Drinks and food plants stack cases, crates and sacks on pallets by hand at the end of the filling line. The work is heavy, and a fast line outruns the people doing it. These plants need a palletizing robot arm that takes goods from a conveyor, turns them and sets them on pallets around it. The load must stay level all the way. One arm should serve several pallets, so it has to turn through a full circle and stack high at the far edge of a pallet.

The hall is dusty and sometimes wet. The arm is bolted to a concrete floor inside a fence. The plant's fitters must be able to lubricate the arm's open joints without taking them apart. After a power cut the arm must hold its load and still know its position. The control cabinet is supplied separately. This is a middle-priced machine: cost matters, but downtime costs the plant more.

| Need | Target or limit |
|---|---|
| Yearly volume | 60 |
| Payload, gripper included | 160 kg |
| Reach, turning axis to tool axis | 3.26 m |
| Tool face height at 2.6 m radius | 0.6 to 2.6 m |
| Turn about the base | full circle |
| Rate, with 1.2 s per cycle for gripping and release | 420 cycles an hour |
| Repeatability | ±1 mm |
| Highest point in any position | 4.0 m |
| Base on the floor | within 1.45 × 1.45 m |
| Mass, base included | 2,400 kg |
| Tool interface | ISO 9409-1-125 |
| Services at the tool | air at 6 bar; 24 V, five inputs, five outputs |
| Supply | 380 V three-phase, 10 kW |
| Protection | IP54 |
| Mechanical stops | both ends of travel, base and arm axes |

## Design

**What the stack and the load demand**

1. **Link lengths.** I take a shoulder 430 mm ahead of the waist axis, a lower arm of 1,220, a forearm of 1,390 and a tool axis 305 ahead of the wrist. The linkage may open to 156°, which leaves 26.5° between the two links at full stretch. Reach is 430 + 305 + √(1,220² + 1,390² + 2·1,220·1,390·cos 26.5°) = 3,276 mm.

2. **A pedestal for height.** The shoulder stands at 1,650, on a deck at 1,170. At 2.6 m radius, with the forearm 15.5° above level, the lower arm leans 25.5°. The tool face is then at 1,650 + 1,101 + 371 − 165 = 2,957 mm. With the turret straight on the 25 mm floor plate it would reach only 1,812, short of 2.6 m. With the lower arm level, the face still comes down to about 250.

**Keeping heavy drives off the arm**

3. **Elbow driven from the shoulder.** Lower arm, crank, drive rod and forearm tail form a parallelogram with 700 mm cranks. A motor and reducer at the elbow would weigh about 93 kg and add 93 × 9.81 × 1.22 = 1,110 N m to the shoulder, using up most of its reserve. Both drives sit in the turret instead, facing each other on one axis.

4. **Level by linkage.** Two more parallelograms run from the turret post over a triangle at the elbow to the wrist. A driven wrist would need a fifth motor that holds 160 × 9.81 × 0.305 = 479 N m all the time. The front rod's lever is shortest, 112 mm, with the forearm fully raised, so the payload pulls it with 4.3 kN. That is only about 7 MPa in its 42 × 5 tube. The rods have no adjuster, so level depends on eyes bored in one set-up after welding.

**Carrying the arm's own weight**

5. **Spring balancer.** With the arm level, links and payload ask an estimated 5,940 N m of the shoulder. The motor gives 35 × 159 × 0.8 = 4,450, and its reducer is rated at 4,900. A counterweight of 3,080 / (9.81 × 0.7) = 449 kg would break the mass limit. Two nested coil springs, wound in opposite hands, give 13.1 kN at a 236 mm lever, or about 3,080 N m. The motor then holds about 3,090 at worst.

6. **Four drives.**

| Axis | Ratio | Rated torque, N m | Speed, °/s |
|---|---|---|---|
| Waist | 139.5 | 3,136 (reducer) | 90 |
| Shoulder | 159 | 4,450 | 100 |
| Elbow | 159 | 4,450 | 110 |
| Flange | 81 | 490 | 195 |

The payload asks 160 × 9.81 × 1.39 = 2,180 N m of the elbow, and with the links about 2,760. No motor exceeds 2,920 rpm, against a limit of 3,000. The cycloidal reducers also carry the links. A sealed bearing between crank and lower arm steadies both.

**Links and pivots**

7. **Materials.** Lower arm, forearm, triangle and wrist are A356 castings, because their weight loads the shoulder drive. Under the payload the lower arm bends only about 0.1 mm. Crank and drive rod are ductile iron. At the folded end the rod's lever shrinks to 700 × sin 21° = 251 mm, so peak torque puts 11,750 / 0.251 = 47 kN in it. Its bow stands 175 mm off the line of force, and the I section sees about 55 MPa in bending.

8. **Pivots.** Each has two taper roller bearings set by shims: 30211 at elbow, wrist and triangle, 30208 on the drive rod, 30206 in the rod and balancer eyes. Fifteen flush nipples feed them in place. The shoulder's hub bearing is greased for life. How long bearings, reducers, springs and moving cables last at 420 cycles an hour is still to be worked out.

**A full circle that still has an end**

9. **Swinging stop.** A striker against a fixed post would stop the waist short of a full circle. Here the striker swings a lever 13° either way against one of two posts, which ends the turn at ±184°. A runaway carries ½ × 3,700 × 1.57² = 4.6 kJ. The 50 × 56 mm lever absorbs it by bending 4.6 / 13 = 0.35 rad at 13 kN m, and is then replaced.

10. **Arm stops.** Polyurethane buffers stop the shoulder at both ends, the linkage when folded or opened, and the elbow at its upper end. The elbow's upper buffers hold the drive's peak torque, not a runaway at full speed; the other pairs are the same size on shorter levers, and cannot absorb one either. Before release all five pairs must be enlarged to absorb one with 160 kg on the flange; their size has to be worked out, and may cost a little of the spare height but must leave 3.26 m of reach.

**Cables through moving joints**

11. **Harness.** Ten leads, air hose included, rise through a 70 mm bore in the waist. A gland above it grips them, so only the hanging loop below twists. The wrist's bundle runs inside the rear rod, in conduit where it flexes at either end, then through the elbow pin and forearm. The lower conduit bow is 447 mm long for a span of up to 432, a small reserve, to be tried over the whole range. The wrist lines have no plugs on the way, so replacing one means crimping on site.

**Making sixty a year**

- Turret, motor plates, links and wrist: sand castings, since patterns pay at this volume. All have draft; all but the motor plates also have raised pads for milling and 9 mm holes for clamping.
- Pedestal: S235 plate, cut, bent and welded; the deck's seats are milled after welding.
- Levelling rods: sawn S355 tube with milled eyes.
- Pivot pins and trunnions: 42CrMo4, turned, with ground bearing seats. Spacers, end plates and caps: turned C45.
- Gears: 16MnCr5, hobbed and case-hardened, with ground seats.
- Boxes, brackets and covers: laser-cut sheet.
- Springs: coiled and shot-peened by their supplier.
- Bought: motors with brakes and absolute encoders, reducers, bearings, seals, connectors, backup cells and their holders. The reducers' bolt patterns must be confirmed before ordering.

**Assembly and service**

1. Weld and machine the pedestal; screw it to the floor plate; fit the stop.
2. Fit the waist reducer to the turret, lower both on the deck, and add the cable tube and motor.
3. Join crank and lower arm at the bench, lower them between the cheeks, then slide in reducers, plates and motors from outside.
4. Hang forearm and triangle on the elbow pin; pin the drive rod.
5. Fit the rear rod. Close up the balancer springs in a press, hold them with a split collar, and fit the balancer.
6. Build the wrist on a bench, mount it and pin the front rod.
7. Pull in the harness, grease, and zero each axis with a gauge pin or bar.

The whole robot lifts under a spreader by four M24 eye bolts in the deck, rated 1,800 kg each.

**Check against the brief**

| Target | Verdict |
|---|---|
| 160 kg payload | met for holding: shoulder about 3,090 of 4,450 N m, elbow 2,760 of 4,450 |
| Reach 3.26 m | met, 3.28 m |
| Face 0.6 to 2.6 m at 2.6 m | met, 0.25 to 2.96 m |
| Full circle | met, ±180° |
| 420 cycles an hour | not shown: the planned 7.35 s of moves plus 1.2 s for gripping make 3,600 / 8.55 = 421 an hour. The empty arm goes down to the conveyor in 0.85 s, since 0.9 s would leave only 419. The return swing needs 3.1 rad/s², near the waist's 3.3 at shortest reach, so the move times must be worked out from the drives' limits; the motors' heating at this pace has to be checked |
| ±1 mm | to be tested |
| Height 4.0 m | met, about 3.60 m at the forearm's tail |
| Base 1.45 × 1.45 m | met, 1.18 × 1.28 m; the pull on its eight M20 anchors must be worked out for the plant's concrete |
| Mass 2,400 kg | met, 2,115 kg expected |
| ISO 9409-1-125 | met: ten M10 on a 125 mm circle, 160 mm register, 80 mm bore |
| Tool services | met: 10 mm hose, and 2 + 5 + 5 = 12 poles in the socket |
| 380 V, 10 kW | to be tested, once the joint draw is worked out: the motors' ratings add up to 18.5 kW |
| IP54 | to be tested on drives, pivots and connector box; the hollow links are only plugged and the balancer breathes, so the buyer must be asked whether these need IP54 too; if so, they need seals and a filtered breather |
| Greasing in place | met, fifteen flush nipples |
| Power cut | brakes fitted, and two backup cells, without which the encoders would lose their turn counts; holding is to be tested |
| Mechanical stops | missed: the arm's buffers are too small for a runaway (point 10), and the elbow's lower end has no stop of its own when the lower arm leans far forward. Before release the turret needs a buffered stop there for the crank, able to take a runaway with full load; a place clear of the lower arm has to be found |
| 60 a year; middle price | processes suit the volume; not costed |

The model still has the small arm buffers, and lacks the buffered stop for the elbow's lower end.

Trade-offs I accept:

- At full speed the shoulder motor gives 2,520 N m continuously and the elbow's 2,290, less than each may have to hold, so near full reach a full load rises more slowly or draws on peak torque.
- The waist accelerates more gently at long reach.
- The pivots' end plates span a 0.5 mm gap, so their screws need a reduced tightening torque.
- The thick places of turret, crank and motor plate need ultrasonic testing on the first castings.
- Some cast and long sheet edges are dressed by hand.

design.py (build123d, millimetres) builds the pieces and their assembly, and ends with product, the parts list, where each made piece names the folder of its shop programs. Its other words: bodies: what moves as one, the first standing still; joins: how the copies of a body hold; joints: a tree, each at 0 in the pose drawn; after: joints that move first; stops: copies that meet at the end of a range; loops: pins that close a linkage; couples: gears, screws, belts and cables; followers: pushed along until they touch; springs: their two ends; cables: drawn only; order: each copy with the way it comes from, and how far; show: about six seconds of the product at work; stands: false if it is held, hung or bolted down; mounted: what a wall, door or bench holds; pushed: stays until it is moved on; yearly: how many are made in a year; spec: the ratings, loads, sizes and flows of such a product; drives: what moves each axis; tools: tool points with their payload; unit: two parts of one bought reducer or screw. Part 1 of 5:

FILE: design.py
"""Four-axis pedestal palletizing robot, 160 kg payload, 3.26 m reach.

The robot faces -x. Links are drawn as seen from the near side: X along the link, Z along its pivots
toward the near side. A size called *_W is a distance from the waist axis toward the near side.
"""
import collections
import functools
import math

from build123d import *


# ---------------------------------------------------------------- axes and links
SHOULDER_AHEAD, SHOULDER_HEIGHT = 430, 1650
LOWER_ARM, FOREARM, CRANK = 1220, 1390, 700
FOREARM_ANGLE, CRANK_ANGLE = 40.5, 38  # as it stands: forearm below, crank above level
REAR_LEVEL, FRONT_LEVEL = (670, 265), (-560, 272)  # levelling pivots, from their main axes
FLANGE_AHEAD = 305
ARM_W = 50  # middle plane of forearm and drive rod
PAYLOAD = 160
DRAFT = 1.5
PAD = 2  # machined pads stand this proud of a casting
EDGE, FLAME_EDGE = 0.5, 1.5  # chamfers on cut edges that a hand meets
PITCH = {3: 0.5, 4: 0.7, 5: 0.8, 6: 1, 8: 1.25, 10: 1.5, 12: 1.75, 16: 2, 20: 2.5, 24: 3}
CLEARANCE = {3: 3.4, 4: 4.5, 5: 5.5, 6: 6.6, 8: 9, 10: 11, 12: 13.5, 16: 17.5, 20: 22}
HEAD = {3: 5.5, 4: 7, 5: 8.5, 6: 10, 8: 13, 10: 16, 12: 18, 16: 24, 20: 30}  # ISO 4762
COUNTERBORE = {6: 11, 8: 15, 10: 18, 12: 20, 16: 26, 20: 33}
FIXTURE_HOLE = 9  # castings are screwed to the machine's table through these
TIGHT = 0.02  # bearing seats on trunnions and hubs are m6
RUN = 0.02  # past the bearing's seat under their heads the main pins are g6: they slide through hub and inner rings by hand, and are clamped endwise
SLIP = 0.04  # spigots are h7; their seats are gauged to H7 on the machine
SHIM = 1  # each pair of taper roller bearings is preloaded by the choice of its shims
# At each axis's zero a gauge pin passes through a reamed hole of one link into one of the next
ZERO_PIN, ZERO_WAIST = 10, (-100, -290)
ZERO_SHOULDER, ZERO_ELBOW = (226, -18), (230, 30)  # distance and angle from the shoulder axis
ZERO_FLANGE = 150  # behind the flange's axis; a gauge bar ties it to a dowel hole of the tool flange
HUB = "hub"


def polar(radius, angle):
    return radius * math.cos(math.radians(angle)), radius * math.sin(math.radians(angle))


def ring_of(circle, count, start=0):
    """Points of a bolt circle."""
    return [polar(circle / 2, start + 360 * k / count) for k in range(count)]


def plus(a, b):
    return a[0] + b[0], a[1] + b[1]


SHOULDER = (-SHOULDER_AHEAD, SHOULDER_HEIGHT)
ELBOW = plus(SHOULDER, (0, LOWER_ARM))
WRIST = plus(ELBOW, polar(-FOREARM, FOREARM_ANGLE))
CRANK_PIN = plus(SHOULDER, polar(CRANK, CRANK_ANGLE))
TAIL_PIN = plus(ELBOW, polar(CRANK, CRANK_ANGLE))
POST_PIN, REAR_PIN = plus(SHOULDER, REAR_LEVEL), plus(ELBOW, REAR_LEVEL)
FRONT_PIN, HORN_PIN = plus(ELBOW, FRONT_LEVEL), plus(WRIST, FRONT_LEVEL)

# ---------------------------------------------------------------- pedestal
FLOOR_PLATE, ANCHOR_HOLE = (1180, 1280, 25), 26
ANCHORS = [(sx * x, sy * y) for x, y in ((540, 200), (160, 590)) for sx in (-1, 1) for sy in (-1, 1)]  # M20
LEG_AT = (440, 490)
LEG_ANGLE = math.degrees(math.atan2(LEG_AT[1], LEG_AT[0]))
LEG_WIDTH, LEG_DEPTH, LEG_WALL = 160, 165, 8
FOOT, FOOT_THICK, FOOT_SCREWS, FOOT_VENT = 270, 20, 210, 30
DECK_TOP, DECK_THICK = 1170, 40
LEG_HEIGHT = DECK_TOP - DECK_THICK - FOOT_THICK - FLOOR_PLATE[2]
KNEE_HEIGHT, KNEE_ANGLE, KNEE_RADIUS = 860, 16, 20  # the leg's outer face leans in above this height
HAUNCH_HEIGHT, HAUNCH_ANGLE, HAUNCH_RADIUS = 760, 40, 20
DECK_REACH, DECK_ARM, DECK_WAIST = 695, 220, (335, 320)
DECK_FIXTURE = [(sx * 150, sy * 250) for sx in (-1, 1) for sy in (-1, 1)]
# Lifting: the whole robot hangs under a spreader on four M24 eye bolts in the deck (DIN 580, 1800 kg each); they come out once it stands
DECK_EYES = [(sx * 300, sy * 490) for sx in (-1, 1) for sy in (-1, 1)]
BOX_X, BOX_LENGTH, BOX_WIDTH, BOX_HEIGHT, BOX_LIP, BOX_SHEET = 250, 170, 310, 130, 30, 3  # connector box under the deck
BOX_SCREWS = [(sx * (BOX_LENGTH / 2 + 18), sy * 143) for sx in (-1, 1) for sy in (-1, 1)]
SOCKET_Y, SOCKET_Z, SOCKET_CUT, SOCKET_SCREWS = 75, -58, (36, 112), (32, 130)  # size 24B rectangular connector
HARNESS_HOLE, HARNESS_FLAT, HARNESS_Z, BUNDLE = 76, 34, -58, 20
# each axis has a power and an encoder cable, the tool a hose and a cable: their diameter, and their distance and angle from the bundle's axis
HARNESS = {"waist": ((14, BUNDLE, 180), (7, BUNDLE, 135)), "shoulder": ((14, BUNDLE, 90), (7, BUNDLE, 45)), "elbow": ((14, BUNDLE, 0), (7, BUNDLE, 315)),
           "flange": ((10, BUNDLE, 270), (7, BUNDLE, 225)), "tool": ((10, 5, 180), (7, 6.5, 0))}
AIR_INLET = (-60, -105)
AIR_THREAD, TOOL_THREAD, PANEL_PLAY = 20, 16, 0.5  # of the air unions and the tool's socket, in their panels
COVER_SHEET, COVER_SCREWS, COVER_GAP, GASKET = 1.5, [(0, -130), (0, 130)], 2, 3
CLINCH_HOLE, CLINCH_BODY, CLINCH_HIGH = {4: 5.4, 5: 6.4, 6: 8.7}, {4: 7.9, 5: 8.7, 6: 11}, {4: 2, 5: 2, 6: 4}  # self-clinching nuts
EARTH_SCREW, EARTH_BOSS, BOX_EARTH, EARTH_WASHER, TOOTHED_WASHER = (BOX_X - 40, -90), (20, 16), (-40, -105), 1.6, 0.6
BATTERY_PLUG, CELLS, CELL_PEGS = (-40, 0), [(-12, 13), (-12, -13)], [(2.75, 6), (49.23, -6)]  # AA holders
CELL, CELL_HOLDER = (14.5, 50.5), (57, 16.5, 15, 1.5)  # diameter and length; length, width, height and floor
BOARD, BOARD_HOLES, STANDOFF = (100, 70, 1.6), [(sx * 45, sy * 30) for sx in (-1, 1) for sy in (-1, 1)], 8

# ---------------------------------------------------------------- waist; heights from the turret's underside
TURRET_BOTTOM = 1275
WAIST_FLANGE, WAIST_BODY, WAIST_CARRIER = 440, 370, 300  # RV-320C
WAIST_CASE_SCREWS, WAIST_CARRIER_SCREWS = ring_of(404, 12, 25), ring_of(235, 12, 15)
WAIST_PILOT, DECK_PILOT, WAIST_RATIO = 15, 5, 35.61
MODULE, PINION_TEETH, GEAR_TEETH, BACKLASH = 3, 24, 94, 0.15
WAIST_MOTOR_ANGLE = 70
WAIST_MOTOR = polar(MODULE * (PINION_TEETH + GEAR_TEETH) / 2, WAIST_MOTOR_ANGLE)
WAIST_MOTOR_SEAT, GEAR_ROOM, GEAR_ROOF, DOME, CENTRE_BOSS = 100, 350, 56, 76, 86
GEAR_SCREWS, TUBE_SCREWS = ring_of(124, 6), ring_of(108, 4, 45)
BALL_BORE, BALL_OUTSIDE, BALL_WIDTH = THIN_BEARING = 100, 125, 13  # thin section bearing
GEAR_SEAT, GEAR_TOP = 22, 50
GEAR_BEARING, GEAR_FLOAT = 57, 1  # the gear rests on its lower bearing, and the upper one floats
PINION_NECK, PINION_COLLAR, PINION_SEAL = 64, 80, 16  # the hob runs out in the neck; the lip seal runs on the collar
TUBE_D, TUBE_BORE = 80, 70
DECK_UNDER = DECK_TOP - DECK_THICK - TURRET_BOTTOM
DECK_PORT, GREASE_WAY, PORT_O_RING = (-85, 0), 6, 12  # grease enters under the deck, rises through the reducer and leaves by the dome
PINION_COVER = (47, 7)  # shuts the pinion's bore and keyway off from the grease
# A gland on the turret grips each lead above the cable tube, so that the waist twists only the loop below it.
CLAMP_R, CLAMP_LUG, CLAMP_SEAT, CLAMP_SCREWS = 52, 9, CENTRE_BOSS + 10, [polar(66, angle) for angle in (110, 165, 220)]
# The stop is a lever on the deck's far rear arm. The turret's striker swings it against one of two posts, which ends the turn at 184 degrees either way.
# In a runaway (3700 kg m2 at 90 degrees a second, 4.6 kJ) the lever's nose bends round the post at 13 kN m, and the waist stands by 202 degrees; the lever is then renewed.
# That puts 80 kN on the striker and 160 kN on the post, whose root sees 330 MPa.
STRIKER_R, LEVER_R, LEVER_SWING = 290, 620, 13
LEVER_POST, LEVER_TIP, LEVER_HUB, LEVER_HALF, LEVER_NOSE, LEVER_THICK = 160, 375, 42, 28, 18, 50
STOP_PIN_D, STOP_PLAY, STOP_SLEEVE = 50, 0.1, 70
STOP_FLANGE_D, STOP_FLANGE, STOP_COLLAR, STOP_SCREWS = 110, 22, 25, ring_of(82, 6)
STRIKER, LEVER_PIVOT = polar(-STRIKER_R, LEG_ANGLE), polar(LEVER_R, LEG_ANGLE)
STOP_POSTS = [plus(LEVER_PIVOT, plus(polar(-LEVER_POST, LEG_ANGLE + side * LEVER_SWING), polar(-LEVER_HALF - (STOP_PIN_D - STOP_PLAY) / 2, LEG_ANGLE + side * (LEVER_SWING + 90)))) for side in (-1, 1)]

# ---------------------------------------------------------------- shoulder; RV-500N heights from its carrier's face
NEAR_CARRIER_W, FAR_CARRIER_W, CARRIER_PILOT = 111, -191, 5
CARRIER_D, CASE_D, CASE_FLANGE_D, ARM_RATIO = 253, 284, 325, 159
CHEEK_IN, CASE_SEAT, PLATE_SEAT, PLATE_FLOOR, CHEEK_OUT, PLATE_FACE = 9, 55, 85, 140, 139, 166
CASE_END, CARRIER_GRIP, CARRIER_END = 130, 116, 137.5
CARRIER_SCREWS = [spot for angle in (3, 21, 39, 57) for spot in ring_of(190, 3, angle)]  # through bolts, four in each of the carrier's posts between its three crankshafts
CASE_SCREWS = ring_of(304, 24, 7.5)
HUB_BEARING, HUB_FLOAT = (100, 140, 20), 2  # sealed, between crank and lower arm; the reducers locate both links, so its outer ring floats
PLATE_D, PLATE_WELL, WELL_TOP, CHEEK_R = 340, 346, 151, 190
PLATE_PORTS = [(0, -118), (0, 118)]  # grease inlet, and the vent for the first fill
# The grease passes the reducer along its three crankshafts, gathers behind the carrier's face and leaves by a plug in the link's rim.
CRANKSHAFT_WAYS, CRANK_OUTLET_W = ring_of(124, 3, 90), 95
ARM_SUMP, ARM_OUTLET_R, ARM_OUTLET_W = (150, 4), 62, -168
# servo motors: flange square, spigot, bolt circle, screw, shaft, its length, key width, height and length, frame length, length in all,
# threads and lengths of the power and the encoder plug, and how much wider than its thread a plug is
BIG_MOTOR = dict(square=180, spigot=114.3, circle=200, screw=12, shaft=35, out=58, key=(10, 8, 32), draw=10, frame=330, length=410, sockets=(28, 20), plugs=(60, 45), grip=8)
SMALL_MOTOR = dict(square=130, spigot=110, circle=145, screw=8, shaft=22, out=45, key=(6, 6, 28), draw=6, frame=165, length=210, sockets=(17, 12), plugs=(50, 42), grip=4)
MOTOR_FLANGE, MOTOR_SPIGOT = 15, 3

# ---------------------------------------------------------------- turret: X as the robot's, Y up from its underside
TURRET_AXIS = (SHOULDER[0], SHOULDER[1] - TURRET_BOTTOM)
TURRET_POST = (POST_PIN[0], POST_PIN[1] - TURRET_BOTTOM)
TURRET_TOE, TURRET_HEEL, TURRET_FLOOR = -300, 250, 44
TURRET_NEAR_W, TURRET_FAR_W = 350, -330
POST_FRONT, POST_W = 150, 314
LUG, LUG_W, LUG_PAD, LUG_THICK = 242, -300, 48, 62  # the balancer's lower pivot, above the shoulder
NOSE_X, NOSE_Y, NOSE_BUFFERS_W = -503, 143, (-80, -10)  # the lower arm's front lug meets them at 93 degrees
NOSE_CHIN = [(NOSE_X, NOSE_Y - 38, 8), (-340, 25, 20)]  # the corners of its underside
HEEL_AT, HEEL_ANGLE, HEEL_BUFFERS_W = (-384, 145), 45, (-155, -90)  # its rear lug meets them at -48 degrees
CRANK_BUFFERS_X, CRANK_BUFFERS_Y, CRANK_BUFFERS_W = 205, 70, (-13, 113)  # the crank's ears meet them 0.3 degrees past the elbow's range
# three M16 eye bolts (DIN 580, 700 kg each) lift the turret with its drives: X, Y and W of their pads
TURRET_EYES, EYE_PAD = [(-290, 558, 224), (20, 550, 224), (-195, 400, -229)], 19
POST_CLAMP, WEDGE = (200, 320), (70, 80, 11)  # the wedge under the post's saddle: length, width, thickness in the middle
HEAD_HOLLOW = [(135, 400, 15), (243, 400, 15), (262, 560, 100), (*TURRET_POST, 39, HUB), (135, 545, 60)]
SILL_RECESS = (-85, 66, 130, 112, 10)
FAR_WEB, WEB_HOLE, WEB_HOLE_D = (-255, -203), (-200, 130), 40  # the far motor's cables pass through it
TURRET_RIBS_W, TURRET_RIB = (-125, -40, 45), 32
DOME_PORT = polar(130, -10)  # grease outlet
CLIP, CLIP_SCREW, CLIP_STRAIGHT, CLIP_ARC = 20, 15.5, 7.96, 299  # P-clip: bundle, from its axis to the screw, the rubber's straight and its arc
# Two clips hold each bundle flat on the dome, one on each side of the crank: the near one's place in plan, the bundle's lean, and the far one's turn
DOME_CLIPS, CLIP_SPAN = {"elbow": ((-105, -140), 12, 180), "flange": ((-66, -150), 15, 0)}, 105
TURRET_FIXTURE_DOWN = [(-200, 285), (0, 290), (215, 285), (215, -175), (60, -285), (-180, -280)]
TURRET_REST = 698
TURRET_FIXTURE_ACROSS = [(-160, 300), (-170, 500), (60, 490)]

# ---------------------------------------------------------------- lower arm: X up from the shoulder, Y forward
ARM_FOOT_R, ARM_HALF, ARM_TOP_R, ARM_WALL = 150, 132, 118, 15
ARM_FOOT_W, ARM_NEAR_W, ARM_FAR_W = 45, 63, -190
EAR_NEAR_W, EAR_FAR_W, SLOT_FLOOR = 235, -170, 960
ARM_PLUGS, ARM_PLUG_W, ARM_PLUG_PAD = (328, 550, 775), -62, 110
ARM_BUFFERS, ARM_BUFFERS_W = 922, (-30, 80)
ARM_BACK_BUFFERS, ARM_BACK_BUFFERS_W = 870, (20, 80)  # the forearm's tail meets them when the linkage has opened to 157.5 degrees
FRONT_LUG, FRONT_LUG_Y = (104, -115, 185, 40, 12), 250  # from X and W to X and W, corner radius; how far it stands out
REAR_LUG, REAR_LUG_Y, REAR_LUG_FLOOR = (-100, -185, -30, -60, 12), -238, 170
FRONT_LUG_ROOM, REAR_LUG_POCKET = (122, -97, 167, 20, 8), (-81, -165, -49, -80, 8)  # both lugs are hollow
BALANCER_TOP = 1060
ARM_RING_W, ARM_HUB_W = FAR_CARRIER_W + 46, ARM_FOOT_W - 37  # inner faces of the foot's screw ring and bearing hub
FEED_PAD = 60  # width of the pads that join the hubs to the front wall, through which they are fed as they freeze
ARM_FAR_WALL_W = {340: -188.5, 700: -175.5}  # at its fixture holes
ARM_FIXTURE = [(x, y) for x in ARM_FAR_WALL_W for y in (-85, 85)]
PLUG_HOLE, BUFFER_HEIGHT = 70, 25
EAR_PORT, EAR_PORT_PAD = 121, 121  # the elbow's grease ports, from the middle plane and from the axis

# ---------------------------------------------------------------- crank, drive rod, forearm
CRANK_HUB_W, CRANK_NECK_W, CRANK_SLOT = 50, 68, 590
CRANK_FIXTURE = [(210, 40), (210, -90), (420, -60)]
CRANK_SCOOP, CRANK_SCOOP_W = [(445, -170, 8), (578, -170, 8), (562, -24, 20), (445, -20, 8)], 81  # clears the harness where it leaves the cable tube
ROD_HALF, ROD_BOW = 30, (-98, -252)
DRIVE_ROD_FIXTURE = [(x, -175) for x in (330, 520, 700, 890)]
FOREARM_HALF, FOREARM_WALL, TAIL_SLOT = 90, 14, 560
TAIL = polar(CRANK, CRANK_ANGLE - FOREARM_ANGLE)
FOREARM_BACK = ((-1250, 62), (-215, 322))  # the straight of its back
FOREARM_PLUGS = (140, 455, 775)  # along that straight
FOREARM_CABLE_HOLES, CABLE_HOLE, WRIST_BUNDLE = [(40, 215), (-1170, 8)], 36, 21  # in the far wall
FOREARM_FIXTURE = [(-1060, 30), (-300, 230), (400, 100)]

# ---------------------------------------------------------------- triangle, wrist and levelling rods
TRIANGLE_R, TRIANGLE_FAR_W, TRIANGLE_NEAR_W, TRIANGLE_PARTING = 135, 240, 356, 280
FRONT_BOSS_W = (262, 332)
DUCT_ANGLE, DUCT_WIDTH, DUCT_END, DUCT_FLOOR = 24, 46, 320, 320
DUCT_SCREWS = [(x, y) for x in (-43, 127, 297) for y in (-39, 39)]
DUCT_AXIS_W, DUCT_BEND, DUCT_TURN = 334, 342, 20  # where the cables turn from the duct into their saddle
TRIANGLE_PORT_W = 293.5  # grease enters behind the near seal
TRIANGLE_FIXTURE = [(-430, 210), (-210, 105), (540, 205)]
HORN_W = 184
WRIST_UNDER, WRIST_MOTOR_SEAT, WRIST_PILOT = -70, -25, 12
WRIST_CASE_D, WRIST_FLANGE_D, WRIST_CARRIER_D, WRIST_RATIO = 190, 222, 160, 81  # RV-80E
WRIST_CASE_SCREWS, TOOL_FLANGE_SCREWS = ring_of(206, 16, 11.25), ring_of(104, 12, 15)
WRIST_DECK, WRIST_PORT = -41, (-390, -25)  # grease enters here, sinks through the reducer and leaves by the middle of the tool flange
TOOL_SEAT, TOOL_FACE = 70, 95  # below the wrist's underside
TOOL_HOLES, TOOL_REGISTER, TOOL_BORE, TOOL_PILOT = ring_of(125, 12), 160, 80, 8  # ISO 9409-1-125: M10 and dowel holes, register h8, bore H7
TOOL_DOWEL, DOWEL_ANGLE = 8, 15  # clocks the flange on the reducer
TOOL_DOWEL_AT = polar(70, DOWEL_ANGLE)
DOWEL_SLOT = (TOOL_DOWEL + 2, TOOL_DOWEL + SLIP)  # radial, so that only the pilot centres the flange
STRUT_HOLES = (95, 135, 175)  # up the horn's strut, for the clips of a hand's hoses
# a bracket on the wrist's far side clamps the cables, and carries the outlets for a hand
OUTLET_AT, OUTLET_LENGTH, OUTLET_WIDTH, OUTLET_HIGH, OUTLET_SHEET = (-305, -34), 150, 64, 56, 3
OUTLET_SCREWS, OUTLET_CLIP, OUTLET_SPOTS = [(40, 10), (95, 10)], (135, 10), [(16, 34), (-16, 34)]
WRIST_FIXTURE_ACROSS = [(-535, 150), (-215, 0), (-395, 0)]
WRIST_FIXTURE_DOWN = [(-405, -85), (-200, -90), (-175, 20)]
EYE_GAP, EYE_WIDTH, EYE_R = 3, 54, 48
ROD_NECK, FRONT_NECK = 70, 150
REAR_TUBE, FRONT_TUBE = (70, 50, 5), (42, 5)
REAR_ROD_SLOTS, REAR_ROD_SLOT = (310, 910), (90, 36)
# The conduit crosses both pivots of the rear rod outboard of their caps; the saddles lean so that it bows away from them.
BRACKET_AT, BRACKET_OUT, BRACKET_LEAN, BRACKET_THICK, SADDLE_LEAN = 175, 80, 8, 6, 15
CONDUIT, SADDLE_LENGTH, SADDLE_SHEET, SADDLE_SCREWS = 34, 70, 2, [(x, y) for x in (-22, 22) for y in (-32, 32)]
LINER, LINER_SQUEEZE, LINER_COLLAR = 38, 0.5, 4  # the ribbed rubber block in each saddle

# ---------------------------------------------------------------- pivots
# Each is greased by a flush nipple on one side of its bearings. The lip seal on their other side faces outward, and lets the old grease out.
# taper roller bearings: bore, outside, width in all, inner ring, outer ring, roller, rollers, raceway angle, roller lean, apex, apex to roller
TAPER = {"30206": (30, 62, 17.25, 16, 14, 7.5, 16, 13.856, 11.927, -100.123, 111.295),
         "30208": (40, 80, 19.75, 18, 16, 9.4, 17, 13.856, 11.992, -131.026, 144.387),
         "30211": (55, 100, 22.75, 21, 18, 10.6, 20, 14.931, 13.149, -154.252, 170.338)}
# rod eyes, from the trunnion's flange: outer rings' backs, inner rings' fronts
EYE_BACKS, EYE_FRONTS = (13, 51.5), (14.25, 50.25)
TRUNNION_FLANGE, TRUNNION_PILOT = 18, 40
EYE_CAP_HIGH, EYE_CAP_WALL, FORK_CAP_WALL, WRIST_CAP_WALL = 17, 6, 6, 10
TRUNNION_SCREWS, STUD_SCREWS, EYE_SCREWS = ring_of(72, 6), ring_of(80, 6), ring_of(78, 4, 45)
# forks, from the middle plane: hub's face, ear inside, seal, inner ring's back and front, outer ring's back, ear outside
FORK = dict(bearing="30208", hub=32, gap=37, seal=40, back=52.25, front=70.25, outer=72, face=92, screws=ring_of(95, 6))
MAIN = dict(bearing="30211", hub=95, gap=100, seal=106, back=125.25, front=146.25, outer=148, face=180, screws=ring_of(122, 6))
RETAINER_SPIGOT, RETAINER_FLANGE, RETAINER_WELL = 5, 12, 148
# the triangle's bearings stand back to back, their pressure centres 60 apart: inner rings' backs, outer rings' backs
TRIANGLE_NOSE_W, TRIANGLE_CONES, TRIANGLE_SPACER, TRIANGLE_SHOULDER = 220, (233, 295), 14, 88
TRIANGLE_BACKS = (TRIANGLE_CONES[0] + TAPER["30211"][2], TRIANGLE_CONES[1] - TAPER["30211"][2])
NUT_WIDTH, NUT_SLOT, PIN_BORE = 11, (7, 3), 30
TAB_WASHER, TAB_SLOT, TAB_FLOOR = 1.5, 8, 23.5  # MB 11, and the slot for its inner tab in the elbow pin
PIN_HEXAGON, PIN_HEXAGON_LONG = 60, 14  # a socket holds the elbow pin by it while its nut is tightened
FOREARM_BORE, DRIVE_ROD_BORE = 55, 40  # H7

# ---------------------------------------------------------------- balancer, from its upper pivot toward the lower
BALANCER = BALANCER_TOP - LUG
BARREL_D, BARREL_WALL = 219, 12.5
HEAD_THICK, BARREL_END, BALANCER_CAP, CAP_PILOT, ROD_BUSH = 22, 700, 22, 4, 40
BARREL_SCREWS = ring_of(BARREL_D - BARREL_WALL, 12)
PISTON_ROD_D, PISTON_AT, PISTON_THICK, PISTON_HEAD = 40, 100, 22, 21
GUIDE_STRIP, PISTON_VENTS = (1.5, 15), ring_of(64, 4)
# Springs: wire, outside, working coils, free length, hand. Together 32 N/mm: 4.5 kN with the arm upright, 13.1 kN with it level, solid beyond 100 degrees.
# Neither can buckle: they are 4.3 and 5.1 coil diameters long, and stand on ground ends. Each works up to half of its wire's strength.
OUTER_SPRING, INNER_SPRING = (18, 188, 11, 725, "right"), (14, 146, 14, 675, "left")
# A guide at each end centres both: its flange enters the outer spring and seats the inner one, which runs on its tube.
GUIDE_SPIGOT, GUIDE_FLANGE, GUIDE_LENGTH, GUIDE_PLAY = 88, 10, 135, 2
SPRING_SEAT, SPRING_END = PISTON_AT + PISTON_THICK, BARREL_END - CAP_PILOT
SPRING_SPANS = {"Outer spring": (SPRING_SEAT, SPRING_END), "Inner spring": (SPRING_SEAT + GUIDE_FLANGE, SPRING_END - GUIDE_FLANGE)}


# ================================================================ drawing aids
Hole = collections.namedtuple("Hole", "steps lead pitch")
HOLE_TABLE = []


def outline(*spots):
    """A flat face, counter-clockwise round its spots: (x, y, r) is a corner of radius r, (x, y, r, HUB) a hub that the edge wraps."""
    runs = []
    for a, b in zip(spots, spots[1:] + spots[:1]):
        ra, rb = (s[2] if s[-1] == HUB else 0 for s in (a, b))
        span = Vector(b[:2]) - Vector(a[:2])
        heading = math.atan2(span.Y, span.X) + math.asin((ra - rb) / span.length)
        way, right = Vector(math.cos(heading), math.sin(heading)), Vector(math.sin(heading), -math.cos(heading))
        runs.append([Vector(a[:2]) + right * ra, Vector(b[:2]) + right * rb, way])
    arcs = []
    for spot, before, after in zip(spots, runs[-1:] + runs, runs):
        if spot[-1] != HUB:
            trim = spot[2] * math.tan(math.radians(before[2].get_angle(after[2])) / 2)
            before[1], after[0] = before[1] - before[2] * trim, after[0] + after[2] * trim
        if spot[2]:
            arcs.append(Edge.make_tangent_arc(before[1], before[2], after[0]))
    face = Face(Wire(arcs + [Edge.make_line(a, b) for a, b, _ in runs]))
    return face if face.normal_at().Z > 0 else -face


def disc(centre, radius):
    return Face(Wire.make_circle(radius, Plane(origin=(*centre, 0))))


def oblong(x0, y0, x1, y1, radius=0):
    return outline((x0, y0, radius), (x1, y0, radius), (x1, y1, radius), (x0, y1, radius))


def prism(face, low, high, plane=Plane.XY):
    return plane.location * Solid.extrude(Pos(0, 0, low) * face, (0, 0, high - low))


def drafted(face, start, end, edge=0, within=None, draft=DRAFT):
    """A face drawn from the height start to end with draft, trimmed to a second body, its edges rounded."""
    solid = Solid.extrude(Pos(0, 0, start) * face, (0, 0, end - start))
    walls = [f for f in solid.faces() if abs(f.normal_at().Z) < 0.5]
    solid = solid.draft(walls, Plane(origin=(0, 0, start), z_dir=(0, 0, end - start)), draft)
    if within:
        solid = solid.intersect(within).solid()
    if not edge:
        return solid
    sharp = []
    for line in solid.edges():
        middle = line.position_at(0.5)
        sides = [f.normal_at(middle) for f in solid.faces() if line in f.edges()]
        if abs(middle.Z - start) > 0.01 and len(sides) == 2 and sides[0].get_angle(sides[1]) > 20:
            sharp.append(line)
    return solid.fillet(edge, sharp)


def lump(face, low, high, parting, edge=0, within=None, draft=DRAFT):
    """A cast body from low to high, drafted both ways from the parting, or from the two ends of a core."""
    a, b = parting if isinstance(parting, tuple) else (parting, parting)
    middle = [prism(face, a, b)] if b > a else []
    return drafted(face, a, low, edge, within, draft).fuse(*middle, drafted(face, b, high, edge, within, draft)).solid()


def contour(steps, side, chamfer):
    """Points (r, z) along stepped diameters (d, from, to), outside (side 1) or inside (-1), outer corners chamfered."""
    points = []
    for k, (d, low, high) in enumerate(steps):
        for z, other, inward in ((low, k - 1, 1), (high, k + 1, -1)):
            stands = d and (not 0 <= other < len(steps) or side * (d - steps[other][0]) > 3 * chamfer)
            corner = [(d / 2 - side * chamfer, z), (d / 2, z + inward * chamfer)] if stands and chamfer else [(d / 2, z)]
            points += corner[::inward]
    return points


def turned(outside, inside=None, chamfer=0.5):
    """The half section of a round piece about Z."""
    inside = inside or [(0, outside[0][1], outside[-1][2])]
    points = contour(outside, 1, chamfer) + contour(inside, -1, chamfer)[::-1]
    return Face(Wire.make_polygon([(r, 0, z) for r, z in points]))


def bore(*steps, lead=0, pitch=0):
    """A hole below z = 0: steps of (d, depth), a lead-in chamfer, and the pitch if its first step is a thread."""
    return Hole(steps, lead, pitch)


def tapped(d, depth, lead=0):
    return bore((d, depth), (d - PITCH[d], depth + 2 * PITCH[d]), lead=lead, pitch=PITCH[d])


def tapped_through(d, wall, lead=0):
    return bore((d, wall), lead=lead, pitch=PITCH[d])


def grease_port(wall):
    """M10 x 1, for a nipple or a taper plug."""
    return bore((10, 11), (9, wall), pitch=1)


def cap_port(wall):
    """M10 x 1 right through a cap."""
    return bore((10, wall), pitch=1)


def sunk(d, head, through, lead=0):
    return bore((COUNTERBORE[d], head), (CLEARANCE[d], through), lead=lead)


def facing(centre, height, side=1):
    """The place on a face at that height which looks along +Z (side 1) or -Z."""
    return Pos(*centre, height) * Rot(0 if side > 0 else 180, 0, 0)


def hole_body(hole):
    points, depth = [(0, 0), (hole.steps[0][0] / 2 + hole.lead, 0)], hole.lead
    for d, deep in hole.steps:
        points += [(d / 2, -depth), (d / 2, -deep)][0 if depth else 1:]
        depth = deep
    return Solid.revolve(Face(Wire.make_polygon([(r, 0, z) for r, z in points + [(0, -depth)]])), 360, Axis.Z)


def mirrored(points):
    """The same points as a face sees them that looks along -Z."""
    return [(x, -y) for x, y in points]


def cut(hole, place, points=((0, 0),)):
    """Makes the hole in the piece being built, at each point of that place, and enters it in the hole table."""
    HOLE_TABLE.append((hole, [place * Pos(*point) for point in points]))
    add([at * hole_body(hole) for at in HOLE_TABLE[-1][1]], mode=Mode.SUBTRACT)


def boss(centre, radius, low, high):
    return prism(disc(centre, radius), low, high)


def ramp(seat, root):
    """A cast pad that rises from the height root to a leaning saddle seat."""
    heading = (seat * Pos(1, 0, 0)).position - seat.position
    plan = Pos(seat.position.X, seat.position.Y) * Rot(0, 0, math.degrees(math.atan2(heading.Y, heading.X))) * oblong(-39, -45, 39, 45, 6)
    return drafted(plan, root, seat.position.Z + 20, within=seat * boss((0, 0), 150, -150, 0))


def strip(points, thickness, radius):
    """The section of bent sheet, whose left face runs through the points; radius is the bends' inside."""
    ways = [(Vector(b) - Vector(a)).normalized() for a, b in zip(points, points[1:])]
    left, right = [], []
    for point, before, after in zip(points, ways[:1] + ways, ways + ways[-1:]):
        turn, mitre = before.cross(after).Z, (before + after).normalized()
        other = Vector(point) + Vector(mitre.Y, -mitre.X) * (thickness / mitre.dot(after))
        radii = (0, 0) if abs(turn) < 1e-9 else (radius, radius + thickness) if turn > 0 else (radius + thickness, radius)
        left.append((*point, radii[0]))
        right.append((other.X, other.Y, radii[1]))
    return outline(*right, *left[::-1])


UPRIGHT = Rot(-90, 0, 0)  # turns Z into a link's Y


# ================================================================ castings
def cheek_place(side):
    """The carrier's face of the near (1) or far (-1) reducer, in the turret."""
    return facing(TURRET_AXIS, NEAR_CARRIER_W if side > 0 else FAR_CARRIER_W, side)


NEAR_CHEEK = (NEAR_CARRIER_W + CHEEK_IN, NEAR_CARRIER_W + CHEEK_OUT)
FAR_CHEEK = (FAR_CARRIER_W - CHEEK_OUT, FAR_CARRIER_W - CHEEK_IN)
TURRET_LUG = plus(TURRET_AXIS, (0, LUG))
TURRET_BELOW, TURRET_ABOVE = UPRIGHT * facing((0, 0), 0, -1), UPRIGHT * facing(WAIST_MOTOR, WAIST_MOTOR_SEAT)
POST_SEAT, LUG_SEAT = facing(TURRET_POST, POST_W), facing(TURRET_LUG, LUG_W, -1)
NOSE = Pos(NOSE_X, NOSE_Y) * Rot(0, -90, 0)
HEEL = Pos(*HEEL_AT) * Rot(0, 0, HEEL_ANGLE) * Rot(0, 90, 0)
STRIKER_SEAT = UPRIGHT * facing(STRIKER, 0, -1)
POST_SADDLE = Pos(*POST_CLAMP, TURRET_NEAR_W + WEDGE[2]) * Rot(0, 0, 90) * Rot(0, -SADDLE_LEAN, 0)
DOME_TOP = UPRIGHT * Pos(0, 0, DOME)
CLIP_SEATS = {axis: [DOME_TOP * Pos(*at) * Rot(0, 0, lean) * Pos(0, y) * Rot(0, 0, angle) for y, angle in ((0, 0), (CLIP_SPAN, turn))] for axis, (at, lean, turn) in DOME_CLIPS.items()}
CRANK_REST, CRANK_BUFFERS = UPRIGHT * Pos(0, 0, CRANK_BUFFERS_Y), [(CRANK_BUFFERS_X, -w) for w in CRANK_BUFFERS_W]
EYE_SEATS = [Pos(*point) * UPRIGHT for point in TURRET_EYES]


@functools.cache
def turret_skin():
    skirt = outline((TURRET_TOE, 8, 20), (-110, 8, 20), (-130, 110, 60), (*TURRET_AXIS, CHEEK_R - 3, HUB))
    web = outline((TURRET_TOE, 8, 20), (5, 8, 8), (*TURRET_AXIS, CHEEK_R - 3, HUB))
    rib = outline((-285, 15, 5), (-150, 15, 5), (-150, 62, 5), (-205, 73, 60), (-425, 138, 3))
    slope = outline((TURRET_TOE, 6, 11), (-252, 6, 11), (-545, 268, 11), (-569, 246, 11))
    flare = prism(outline((-20, 100, 0), (300, 100, 0), (300, 246, 0), (225, 246, 150), (60, TURRET_NEAR_W - 4, 100), (-20, TURRET_NEAR_W - 4, 0)), -700, 0, Plane.YZ)
    beam = outline((-330, 8, 15), (-125, 8, 15), (-125, 385, 50), (200, 385, 15), (200, 540, 15), (-400, 556, 15))
    head = outline((POST_FRONT, 350, 20), (258, 350, 20), (282, 560, 150), (*TURRET_POST, 56, HUB), (112, 545, 80), (105, 430, 60))
    lug = outline((TURRET_AXIS[0] - 105, 515, 14), (TURRET_AXIS[0] + 105, 515, 14), (*TURRET_LUG, 56, HUB))
    with BuildPart() as turret:
        # floor, gear dome and the waist motor's boss
        add(lump(outline((TURRET_TOE + 4, 4, 8), (TURRET_HEEL, 4, 8), (TURRET_HEEL, TURRET_FLOOR, 8), (TURRET_TOE - 38, TURRET_FLOOR, 6)), TURRET_FAR_W, TURRET_NEAR_W, (-230, 230), 4))
        add(UPRIGHT * boss((0, 0), WAIST_FLANGE / 2 + 4, 0, 20))
        add(STRIKER_SEAT * boss((0, 0), STOP_FLANGE_D / 2 + 1, -20, 0))
        add(UPRIGHT * drafted(disc((0, 0), WAIST_FLANGE / 2 + 2), 20, DOME, 20))
        add(UPRIGHT * boss((0, 0), 76, 40, CENTRE_BOSS))
        add([UPRIGHT * drafted(disc(point, CLAMP_LUG), CENTRE_BOSS - 1, CLAMP_SEAT, draft=3) for point in CLAMP_SCREWS])
        add(UPRIGHT * drafted(oblong(CRANK_BUFFERS_X - 55, -CRANK_BUFFERS_W[1] - 38, CRANK_BUFFERS_X + 38, -CRANK_BUFFERS_W[0] + 38, 25), 30, CRANK_BUFFERS_Y + PAD, 4, draft=3))
        add(UPRIGHT * prism(Pos(*WAIST_MOTOR) * oblong(-95, -95, 95, 95, 25), 30, WAIST_MOTOR_SEAT))
        # cheeks: a barrel on a web, with a rib down the front
        add(lump(disc(TURRET_AXIS, CHEEK_R), *NEAR_CHEEK, NEAR_CHEEK[0] + 60, 10))
        add(lump(disc(TURRET_AXIS, CHEEK_R), *FAR_CHEEK, FAR_CHEEK[1] - 25, 10))
        add(lump(skirt, NEAR_CHEEK[0] + 3, NEAR_CHEEK[0] + 45, NEAR_CHEEK[0] + 20, 6))
        add(lump(web, *FAR_WEB, FAR_CHEEK[1] - 20, 6))
        add(boss(WEB_HOLE, WEB_HOLE_D / 2, FAR_WEB[0] - 1, FAR_WEB[1] + 1), mode=Mode.SUBTRACT)
        add(drafted(slope, 228, TURRET_NEAR_W, 6, flare))
        add(prism(slope, NEAR_CHEEK[0] + 12, 228))
        add(drafted(slope, FAR_CHEEK[1] - 12, FAR_CHEEK[0] + 4, 6))
        # front wall between the cheeks, with the nose and the heel for the shoulder's buffers
        add(prism(outline((TURRET_TOE + 3, 7, 10), (-258, 7, 10), (-470, 196, 10), (-505, 193, 10)), FAR_CHEEK[1] - 15, NEAR_CHEEK[0] + 15))
        add(lump(outline(*NOSE_CHIN, (-330, 62, 20), (-460, NOSE_Y + 35, 10), (NOSE_X, NOSE_Y + 35, 8)), -130, 40, (-115, 25), 6))
        add(HEEL * drafted(oblong(-HEEL_BUFFERS_W[1] - 34, -33, -HEEL_BUFFERS_W[0] + 34, 33, 12), -30, 0, 3, draft=3))
        add([prism(rib, w - TURRET_RIB / 2, w + TURRET_RIB / 2) for w in TURRET_RIBS_W])  # tie that wall to the dome
        # side frame, sill, post and its head for the rear levelling rod
        add(lump(beam, 205, 243, 224, 6))
        add(lump(oblong(-107, 20, 200, 155, 10), 318, TURRET_NEAR_W - 5, 330, 5))
        add(drafted(oblong(*SILL_RECESS), TURRET_NEAR_W - 4, 336, 4, draft=8), mode=Mode.SUBTRACT)
        add(lump(oblong(POST_FRONT, 20, TURRET_HEEL - 2, 385, 10), 262, TURRET_NEAR_W, (275, 335), 8))
        add(lump(oblong(POST_FRONT - 8, 362, TURRET_HEEL + 8, 390, 8), 250, TURRET_NEAR_W - 1, (262, 335), 5))
        add(lump(head, 215, POST_W - PAD, 260, 10))
        add(boss(TURRET_POST, 50, 280, POST_W))
        # post and head are hollowed from behind
        add(drafted(outline(*HEAD_HOLLOW), 204, 275, 8, draft=5), mode=Mode.SUBTRACT)
        add(drafted(oblong(170, 56, 228, 345, 18), 245, 322, 8, draft=3), mode=Mode.SUBTRACT)
        # lug for the balancer
        add(lump(lug, LUG_W + PAD, LUG_W + LUG_THICK, LUG_W + 50, 8))
        add(boss(TURRET_LUG, LUG_PAD, LUG_W, LUG_W + 30))
        # pads for the eye bolts; the far one stands on a step of the web
        add([seat * boss((0, 0), EYE_PAD, -14, 0) for seat in EYE_SEATS])
        x, y, _ = TURRET_EYES[-1]
        add(lump(oblong(x - 70, y - 115, x + 26, y - PAD, 10), FAR_WEB[0] + 1, FAR_WEB[1] - 1, FAR_CHEEK[1] - 20, 4))
        # two flats on which it stands while its underside is milled
        add(prism(oblong(TURRET_POST[0] - 22, TURRET_REST - 14, TURRET_POST[0] + 22, TURRET_REST, 4), 226, 300))
        add(prism(oblong(TURRET_LUG[0] - 36, TURRET_REST - 40, TURRET_LUG[0] + 36, TURRET_REST, 4), LUG_W + 37, LUG_W + 53))
    return turret.part


def turret_gear_room():
    """The cored room of the centre gear and its pinion."""
    return UPRIGHT * boss((0, 0), GEAR_ROOM / 2, -10, GEAR_ROOF).fuse(boss(WAIST_MOTOR, 43, 12, WAIST_MOTOR_SEAT + 10))


def wedge_grip(x):
    """The wedge's thickness along a screw of the post's saddle."""
    return (WEDGE[2] + polar(x, SADDLE_LEAN)[1]) / polar(1, SADDLE_LEAN)[0]


def trunnion_seat(place):
    cut(bore((TRUNNION_PILOT, 24), lead=1), place)
    cut(tapped(8, 20), place, TRUNNION_SCREWS)


def stop_seat(place, points=((0, 0),)):
    cut(bore((STOP_PIN_D, 22), lead=1), place, points)
    cut(tapped(12, 24), place, [plus(point, screw) for point in points for screw in STOP_SCREWS])


def make_turret():
    with BuildPart() as turret:
        add(turret_skin())
        add(turret_gear_room(), mode=Mode.SUBTRACT)
        under, above = TURRET_BELOW, TURRET_ABOVE
        cut(bore((WAIST_BODY, WAIST_PILOT), lead=1), under)
        seat = GEAR_BEARING + BALL_WIDTH + GEAR_FLOAT - GEAR_ROOF
        cut(bore((BALL_OUTSIDE, seat), (BALL_OUTSIDE - 8, seat + 2), (92, CENTRE_BOSS - GEAR_ROOF), lead=1), under * Pos(0, 0, -GEAR_ROOF))
        cut(tapped(16, 32), under, mirrored(WAIST_CASE_SCREWS))
        cut(bore((100, 10), lead=1), UPRIGHT * facing((0, 0), CENTRE_BOSS))  # lip seal
        cut(bore((BIG_MOTOR["spigot"], MOTOR_SPIGOT + 2), (100, PINION_SEAL), lead=1), above)
        cut(tapped(12, 24), above, ring_of(BIG_MOTOR["circle"], 4, 45))
        cut(grease_port(DOME - GEAR_ROOF), DOME_TOP, [DOME_PORT])
        for seat in (*CLIP_SEATS["elbow"], *CLIP_SEATS["flange"]):
            cut(tapped(5, 11), seat, [(CLIP_SCREW, 0)])
        cut(tapped(5, 11), UPRIGHT * Pos(0, 0, CLAMP_SEAT), CLAMP_SCREWS)
        for side in (1, -1):
            cut(bore((PLATE_WELL, WELL_TOP - CASE_SEAT)), cheek_place(side) * Pos(0, 0, WELL_TOP))
            cut(bore((CASE_D, CASE_SEAT - CHEEK_IN + 1), lead=1), cheek_place(side) * Pos(0, 0, CASE_SEAT))
            cut(tapped(12, 30), cheek_place(side) * Pos(0, 0, CASE_SEAT), CASE_SCREWS)
        trunnion_seat(POST_SEAT)
        trunnion_seat(LUG_SEAT)
        stop_seat(STRIKER_SEAT)
        for seat in EYE_SEATS:
            cut(tapped(16, 32, EDGE), seat)
        cut(bore((56, DOME - CRANK_BUFFERS_Y)), DOME_TOP, CRANK_BUFFERS)
        cut(tapped(10, 28), CRANK_REST, CRANK_BUFFERS)
        cut(tapped(10, 30), NOSE, [(w, 0) for w in NOSE_BUFFERS_W])
        cut(tapped(10, 30), HEEL, [(-w, 0) for w in HEEL_BUFFERS_W])
        for x, y in SADDLE_SCREWS:  # they lean with the saddle
            cut(tapped(6, 19), POST_SADDLE * Pos(x, y, 1 - wedge_grip(x)))
        cut(bore((ZERO_PIN, 45)), UPRIGHT * Pos(0, 0, 46), [ZERO_WAIST])
        cut(bore((ZERO_PIN, 56)), facing(plus(TURRET_AXIS, polar(*ZERO_SHOULDER)), FAR_WEB[0] - 2, -1))
        cut(bore((ZERO_PIN, 42)), facing(plus(TURRET_AXIS, polar(*ZERO_ELBOW)), 245))
        cut(bore((FIXTURE_HOLE, 45)), UPRIGHT * Pos(0, 0, 46), TURRET_FIXTURE_DOWN)
        cut(bore((FIXTURE_HOLE, 42)), Pos(0, 0, 245), TURRET_FIXTURE_ACROSS)
    return turret.part


def arm_body(inset, edge):
    """The lower arm's outside, or with an inset the room in it; it is parted on its middle plane, Y = 0."""
    far, top = ARM_FAR_W + inset, LOWER_ARM + 160
    front = outline((-200, far - 4, 0), (250, far - 4, 400), (900, EAR_FAR_W + inset, 400), (top, EAR_FAR_W + inset, 0), (top, EAR_NEAR_W - inset, 0),
                    (915 + 0.42 * inset, EAR_NEAR_W - inset, 40), (750 + 0.42 * inset, ARM_NEAR_W - inset, 40), (300, ARM_NEAR_W - inset, 80), (235, ARM_FOOT_W - PAD - inset, 80), (-200, ARM_FOOT_W - PAD - inset, 0))
    half = ARM_HALF - inset
    side = outline((0, 0, ARM_FOOT_R - inset, HUB), (230, -half, 300), (1000, -half, 600), (LOWER_ARM, 0, ARM_TOP_R - inset, HUB), (1000, half, 600), (230, half, 300))
    return Plane.XZ.location * lump(front, -170, 170, 0, edge, prism(side, -400, 400, Plane.XZ), 1.2)


def arm_slot(grow=0):
    slot = oblong(SLOT_FLOOR - grow, ARM_W - MAIN["gap"] - grow, LOWER_ARM + 200, ARM_W + MAIN["gap"] + grow, 25 + grow)
    return Plane.XZ.location * lump(slot, -160, 160, 0, draft=-1.2)


ARM_FRONT = UPRIGHT * Pos(0, 0, ARM_HALF)  # x along the arm, y away from the near side
ARM_PLUG_FACE, ARM_PLUG_SPOTS = ARM_FRONT * Pos(0, 0, PAD), [(x, -ARM_PLUG_W) for x in ARM_PLUGS]
ARM_BUFFER_SPOTS = [(ARM_BUFFERS, -w) for w in ARM_BUFFERS_W]
ARM_BACK = Rot(90, 0, 0) * Pos(0, 0, ARM_HALF)
ARM_BACK_SPOTS = [(ARM_BACK_BUFFERS, w) for w in ARM_BACK_BUFFERS_W]
ARM_FOOT_FACE = FAR_CARRIER_W - CARRIER_PILOT
ELBOW_WELL = MAIN["outer"] + RETAINER_SPIGOT
ARM_OUTLET = Rot(90, 0, 0) * Pos(0, ARM_OUTLET_W, ARM_FOOT_R)
EAR_PORTS = [Rot(90, 0, 0) * Pos(LOWER_ARM, ARM_W + side * EAR_PORT, EAR_PORT_PAD) for side in (1, -1)]


@functools.cache
def lower_arm_skin():
    with BuildPart() as arm:
        add(arm_body(0, 16))
        add(arm_slot(), mode=Mode.SUBTRACT)
        add(boss((0, 0), 136, ARM_FOOT_FACE, ARM_FOOT_FACE + 20))
        add(boss((0, 0), 85, ARM_FOOT_W - 20, ARM_FOOT_W))
        add(drafted(disc((BALANCER_TOP, 0), 70), EAR_FAR_W + 10, LUG_W, draft=6))
        add([ARM_FRONT * drafted(disc(point, ARM_PLUG_PAD / 2 + 2), -4, PAD, draft=20) for point in ARM_PLUG_SPOTS])
        add([port * drafted(disc((0, 0), 12), -8, 0, draft=6) for port in EAR_PORTS])
        # lugs that meet the turret's buffers
        add(Plane.XZ.location * drafted(oblong(*FRONT_LUG), -100, -FRONT_LUG_Y, 8, draft=3))
        add(Plane.XZ.location * drafted(oblong(*REAR_LUG), 100, -REAR_LUG_Y, 8, draft=3))
        add(Plane.XZ.location * drafted(oblong(*REAR_LUG_POCKET), 1 - REAR_LUG_Y, REAR_LUG_FLOOR, 4, draft=2), mode=Mode.SUBTRACT)
    return arm.part

@functools.cache
def lower_arm_room():
    with BuildPart() as room:
        add(arm_body(ARM_WALL, 8))
        add(arm_slot(ARM_WALL), mode=Mode.SUBTRACT)
        add(boss((LOWER_ARM, 0), 87, -300, 300), mode=Mode.SUBTRACT)  # hubs round the elbow's bearings
        add(boss((0, 0), 115, -250, ARM_RING_W).cut(boss((0, 0), 75, FAR_CARRIER_W + 16, 0)), mode=Mode.SUBTRACT)  # ring for the carrier's screws
        add(boss((0, 0), 90, ARM_HUB_W, 100), mode=Mode.SUBTRACT)
        for x, low, high in ((LOWER_ARM, -300, 300), (0, -250, ARM_RING_W), (0, ARM_HUB_W, 100)):
            add(prism(oblong(x - FEED_PAD / 2, 78, x + FEED_PAD / 2, ARM_FOOT_R), low, high), mode=Mode.SUBTRACT)
        # ribs that the grease ways are drilled in
        add(ARM_OUTLET * prism(oblong(-14, -30, 14, 14, 8), ARM_OUTLET_R - ARM_FOOT_R - 18, 0), mode=Mode.SUBTRACT)
        add([port * prism(oblong(-14, -14, 14, 14, 8), -45, 0) for port in EAR_PORTS], mode=Mode.SUBTRACT)
        add([ARM_FRONT * boss(spot, 26, -45, 0) for spot in ARM_BUFFER_SPOTS] + [ARM_BACK * boss(spot, 26, -45, 0) for spot in ARM_BACK_SPOTS], mode=Mode.SUBTRACT)
        add(prism(oblong(BALANCER_TOP - 110, -ARM_HALF, BALANCER_TOP + 110, ARM_HALF, 10), ARM_FAR_W, EAR_FAR_W + 26), mode=Mode.SUBTRACT)  # thicker wall under the balancer's boss
        add(drafted(disc((BALANCER_TOP, 0), 42), EAR_FAR_W + 30, LUG_W + 36, 10, draft=6))
        add(Plane.XZ.location * drafted(oblong(*FRONT_LUG_ROOM), -60, 18 - FRONT_LUG_Y, 5, draft=2))
        add(Plane.XZ.location * drafted(oblong(*REAR_LUG_POCKET), 106, REAR_LUG_FLOOR - ARM_WALL, 4, draft=2))
    return room.part


def carrier_seat(place):
    cut(bore((CARRIER_D, CARRIER_PILOT), lead=1), place)
    cut(tapped(16, 37), place * Pos(0, 0, -CARRIER_PILOT), CARRIER_SCREWS)


def make_lower_arm():
    with BuildPart() as arm:
        add(lower_arm_skin())
        add(lower_arm_room(), mode=Mode.SUBTRACT)
        carrier_seat(facing((0, 0), ARM_FOOT_FACE, -1))
        cut(bore(ARM_SUMP), facing((0, 0), FAR_CARRIER_W, -1))
        cut(bore((12, ARM_OUTLET_W + 6 - FAR_CARRIER_W - ARM_SUMP[1])), facing((0, -ARM_OUTLET_R), FAR_CARRIER_W + ARM_SUMP[1], -1))
        cut(grease_port(ARM_FOOT_R - ARM_OUTLET_R), ARM_OUTLET)
        for port in EAR_PORTS:
            cut(grease_port(EAR_PORT_PAD - 48), port)
        cut(bore((HUB_BEARING[1], ARM_FOOT_W - CRANK_SPIGOT + HUB_FLOAT), lead=1), facing((0, 0), ARM_FOOT_W))
        for side in (1, -1):
            ear = facing((LOWER_ARM, 0), ARM_W + side * ELBOW_WELL, side)
            cut(bore((RETAINER_WELL, 80)), ear * Pos(0, 0, 80))
            cut(bore((100, ELBOW_WELL), lead=1), ear)
            cut(tapped(8, 20), ear, MAIN["screws"])
        trunnion_seat(facing((BALANCER_TOP, 0), LUG_W, -1))
        cut(bore((PLUG_HOLE, 25), lead=1), ARM_PLUG_FACE, ARM_PLUG_SPOTS)
        cut(tapped(10, 30), ARM_FRONT, ARM_BUFFER_SPOTS)
        cut(tapped(10, 30), ARM_BACK, ARM_BACK_SPOTS)
        cut(bore((ZERO_PIN, 28)), facing(polar(ZERO_SHOULDER[0], ZERO_SHOULDER[1] - 90), REAR_LUG[1], -1))
        for wall in (facing((0, 0), ARM_NEAR_W + 2), facing((0, 0), ARM_FAR_W - 4, -1)):
            cut(bore((FIXTURE_HOLE, 38)), wall, ARM_FIXTURE)
    return arm.part


def fork_slot(start, end, half):
    return prism(oblong(start, ARM_W - half, end, ARM_W + half, 12), -300, 300, Plane.XZ)


def fork_seats(centre, pivot, screw, depth):
    """Both ears' bores in line, and the screws of their caps."""
    for side in (1, -1):
        ear = facing(centre, ARM_W + side * pivot["face"], side)
        cut(bore((TAPER[pivot["bearing"]][1], pivot["face"]), lead=1), ear)
        cut(tapped(screw, depth), ear, pivot["screws"])


CRANK_FACE = NEAR_CARRIER_W + CARRIER_PILOT
CRANK_PARTING = 82
CRANK_SPIGOT = ARM_FOOT_W - HUB_BEARING[2] - 1
CRANK_OUTLET = Pos(0, ARM_FOOT_R - 0.3, CRANK_OUTLET_W) * UPRIGHT


@functools.cache
def crank_skin():
    neck = outline((0, 0, 138, HUB), (455, -128, 300), (CRANK, 0, 50, HUB), (440, 8, 250))
    fork = outline((400, -112, 25), (490, -124, 250), (CRANK, 0, 62, HUB), (500, 4, 200), (400, 8, 25))
    near, far = ARM_W + FORK["face"] - PAD, ARM_W - FORK["face"] + PAD
    widening = outline((380, 74, 0), (445, 74, 40), (575, far, 50), (800, far, 0), (800, near, 0), (520, near, 80), (440, 110, 80), (380, 110, 0))
    with BuildPart() as crank:
        add(lump(disc((0, 0), ARM_FOOT_R), CRANK_HUB_W, CRANK_FACE - PAD, CRANK_PARTING, 8))
        add(lump(neck, CRANK_NECK_W, CRANK_FACE - PAD - 1, CRANK_PARTING, 8))
        add(lump(fork, far - 10, near + 10, CRANK_PARTING, 8, prism(widening, -300, 300, Plane.XZ)))
        add(boss((0, 0), 136, CRANK_PARTING, CRANK_FACE))
        add(boss((CRANK, 0), 55, far - PAD, near + PAD))
        add(boss((0, 0), 53, CRANK_SPIGOT + HUB_BEARING[2], CRANK_HUB_W + 5))
        revolve(turned([(HUB_BEARING[0] + TIGHT, CRANK_SPIGOT, CRANK_HUB_W)], chamfer=1), Axis.Z)
        add(drafted(disc((0, 0), 72), CRANK_FACE + 1, CRANK_PARTING + 1, 12, draft=8), mode=Mode.SUBTRACT)
        add(drafted(outline(*CRANK_SCOOP), far - 1, CRANK_SCOOP_W, 6, draft=2), mode=Mode.SUBTRACT)
    return crank.part


def make_crank():
    with BuildPart() as crank:
        add(crank_skin())
        add(fork_slot(CRANK_SLOT, 900, FORK["gap"]), mode=Mode.SUBTRACT)
        carrier_seat(facing((0, 0), CRANK_FACE))
        cut(grease_port(ARM_FOOT_R - 62), CRANK_OUTLET)
        fork_seats((CRANK, 0), FORK, 6, 17)
        cut(bore((ZERO_PIN, 50)), facing(polar(ZERO_ELBOW[0], ZERO_ELBOW[1] - CRANK_ANGLE), CRANK_FACE))
        cut(bore((FIXTURE_HOLE, 50)), Pos(0, 0, CRANK_FACE), CRANK_FIXTURE)
    return crank.part


DRIVE_ROD_EYES = [(0, 0), (LOWER_ARM, 0)]


@functools.cache
def drive_rod_skin():
    inner, outer = ROD_BOW
    bow = outline((0, 0, 58, HUB), (245, outer, 200), (LOWER_ARM - 245, outer, 200), (LOWER_ARM, 0, 58, HUB), (LOWER_ARM - 265, inner, 170), (265, inner, 170))
    middle = LOWER_ARM / 2
    pocket = outline((95, -55, 14), (254, outer + 17, 180), (middle - 8, outer + 17, 16), (middle - 8, inner - 17, 16), (261, inner - 17, 185), (112, -26, 14))
    with BuildPart() as rod:
        add(lump(bow, -ROD_HALF, ROD_HALF, 0, 5, draft=2))
        for side in (1, -1):  # I section with a rib across the middle
            hollow = drafted(pocket, side * (ROD_HALF + 1), side * 8, 6, draft=6)
            add([hollow, hollow.mirror(Plane.YZ.offset(middle))], mode=Mode.SUBTRACT)
        add([boss(eye, 42, -FORK["hub"], FORK["hub"]) for eye in DRIVE_ROD_EYES])
    return rod.part


def make_drive_rod():
    with BuildPart() as rod:
        add(drive_rod_skin())
        for side in (1, -1):
            cut(bore((DRIVE_ROD_BORE, FORK["hub"]), lead=1), facing((0, 0), side * FORK["hub"], side), DRIVE_ROD_EYES)
        cut(bore((FIXTURE_HOLE, 40)), Pos(0, 0, 20), DRIVE_ROD_FIXTURE)
    return rod.part


FOREARM_HUBS = [(0, 0), (-FOREARM, 0)]
BACK_ANGLE = math.degrees(math.atan2(FOREARM_BACK[1][1] - FOREARM_BACK[0][1], FOREARM_BACK[1][0] - FOREARM_BACK[0][0]))
FOREARM_TOP = Pos(*FOREARM_BACK[0], ARM_W) * Rot(0, 0, BACK_ANGLE) * UPRIGHT
FOREARM_PLUG_SPOTS = [(x, 0) for x in FOREARM_PLUGS]


@functools.cache
def forearm_skin():
    side = outline((-FOREARM, 0, 72, HUB), (-1235, -80, 300), (-190, 78, 90), (0, 0, 112, HUB), (215, 45, 120), (*TAIL, 62, HUB),
                   (410, 218, 500), (*FOREARM_BACK[1], 900), (*FOREARM_BACK[0], 250))
    with BuildPart() as arm:
        add(lump(side, ARM_W - FOREARM_HALF, ARM_W + FOREARM_HALF, ARM_W, 20))
        add([boss(hub, 45, ARM_W - MAIN["hub"], ARM_W + MAIN["hub"]) for hub in FOREARM_HUBS])
        add(boss(TAIL, 55, ARM_W - FORK["face"], ARM_W + FORK["face"]))
    return arm.part


@functools.cache
def forearm_room():
    side = outline((-FOREARM, 0, 58, HUB), (-1235, -65, 285), (-184, 93, 104), (0, 0, 98, HUB), (211, 60, 134), (TAIL_SLOT - 18, -31, 15), (TAIL_SLOT - 18, 131, 15),
                   (405, 204, 486), (-214, 307, 886), (-1249, 47, 264))
    half = FOREARM_HALF - FOREARM_WALL
    with BuildPart() as room:
        add(lump(side, ARM_W - half, ARM_W + half, ARM_W, 8))
        add([boss(hub, 42, -100, 200) for hub in FOREARM_HUBS], mode=Mode.SUBTRACT)  # tubes round the pins
    return room.part


def make_forearm():
    with BuildPart() as arm:
        add(forearm_skin())
        add([forearm_room(), fork_slot(TAIL_SLOT, 900, FORK["gap"])], mode=Mode.SUBTRACT)
        for side in (1, -1):
            cut(bore((FOREARM_BORE, MAIN["hub"]), lead=1), facing((0, 0), ARM_W + side * MAIN["hub"], side), FOREARM_HUBS)
        fork_seats(TAIL, FORK, 6, 17)
        cut(bore((PLUG_HOLE, 25), lead=1), FOREARM_TOP, FOREARM_PLUG_SPOTS)
        cut(bore((CABLE_HOLE, 20)), facing((0, 0), ARM_W - FOREARM_HALF, -1), mirrored(FOREARM_CABLE_HOLES))
        cut(bore((FIXTURE_HOLE, 20)), facing((0, 0), ARM_W + FOREARM_HALF + 1), FOREARM_FIXTURE)
        cut(bore((FIXTURE_HOLE, 20)), facing((0, 0), ARM_W - FOREARM_HALF - 1, -1), mirrored(FOREARM_FIXTURE))
    return arm.part
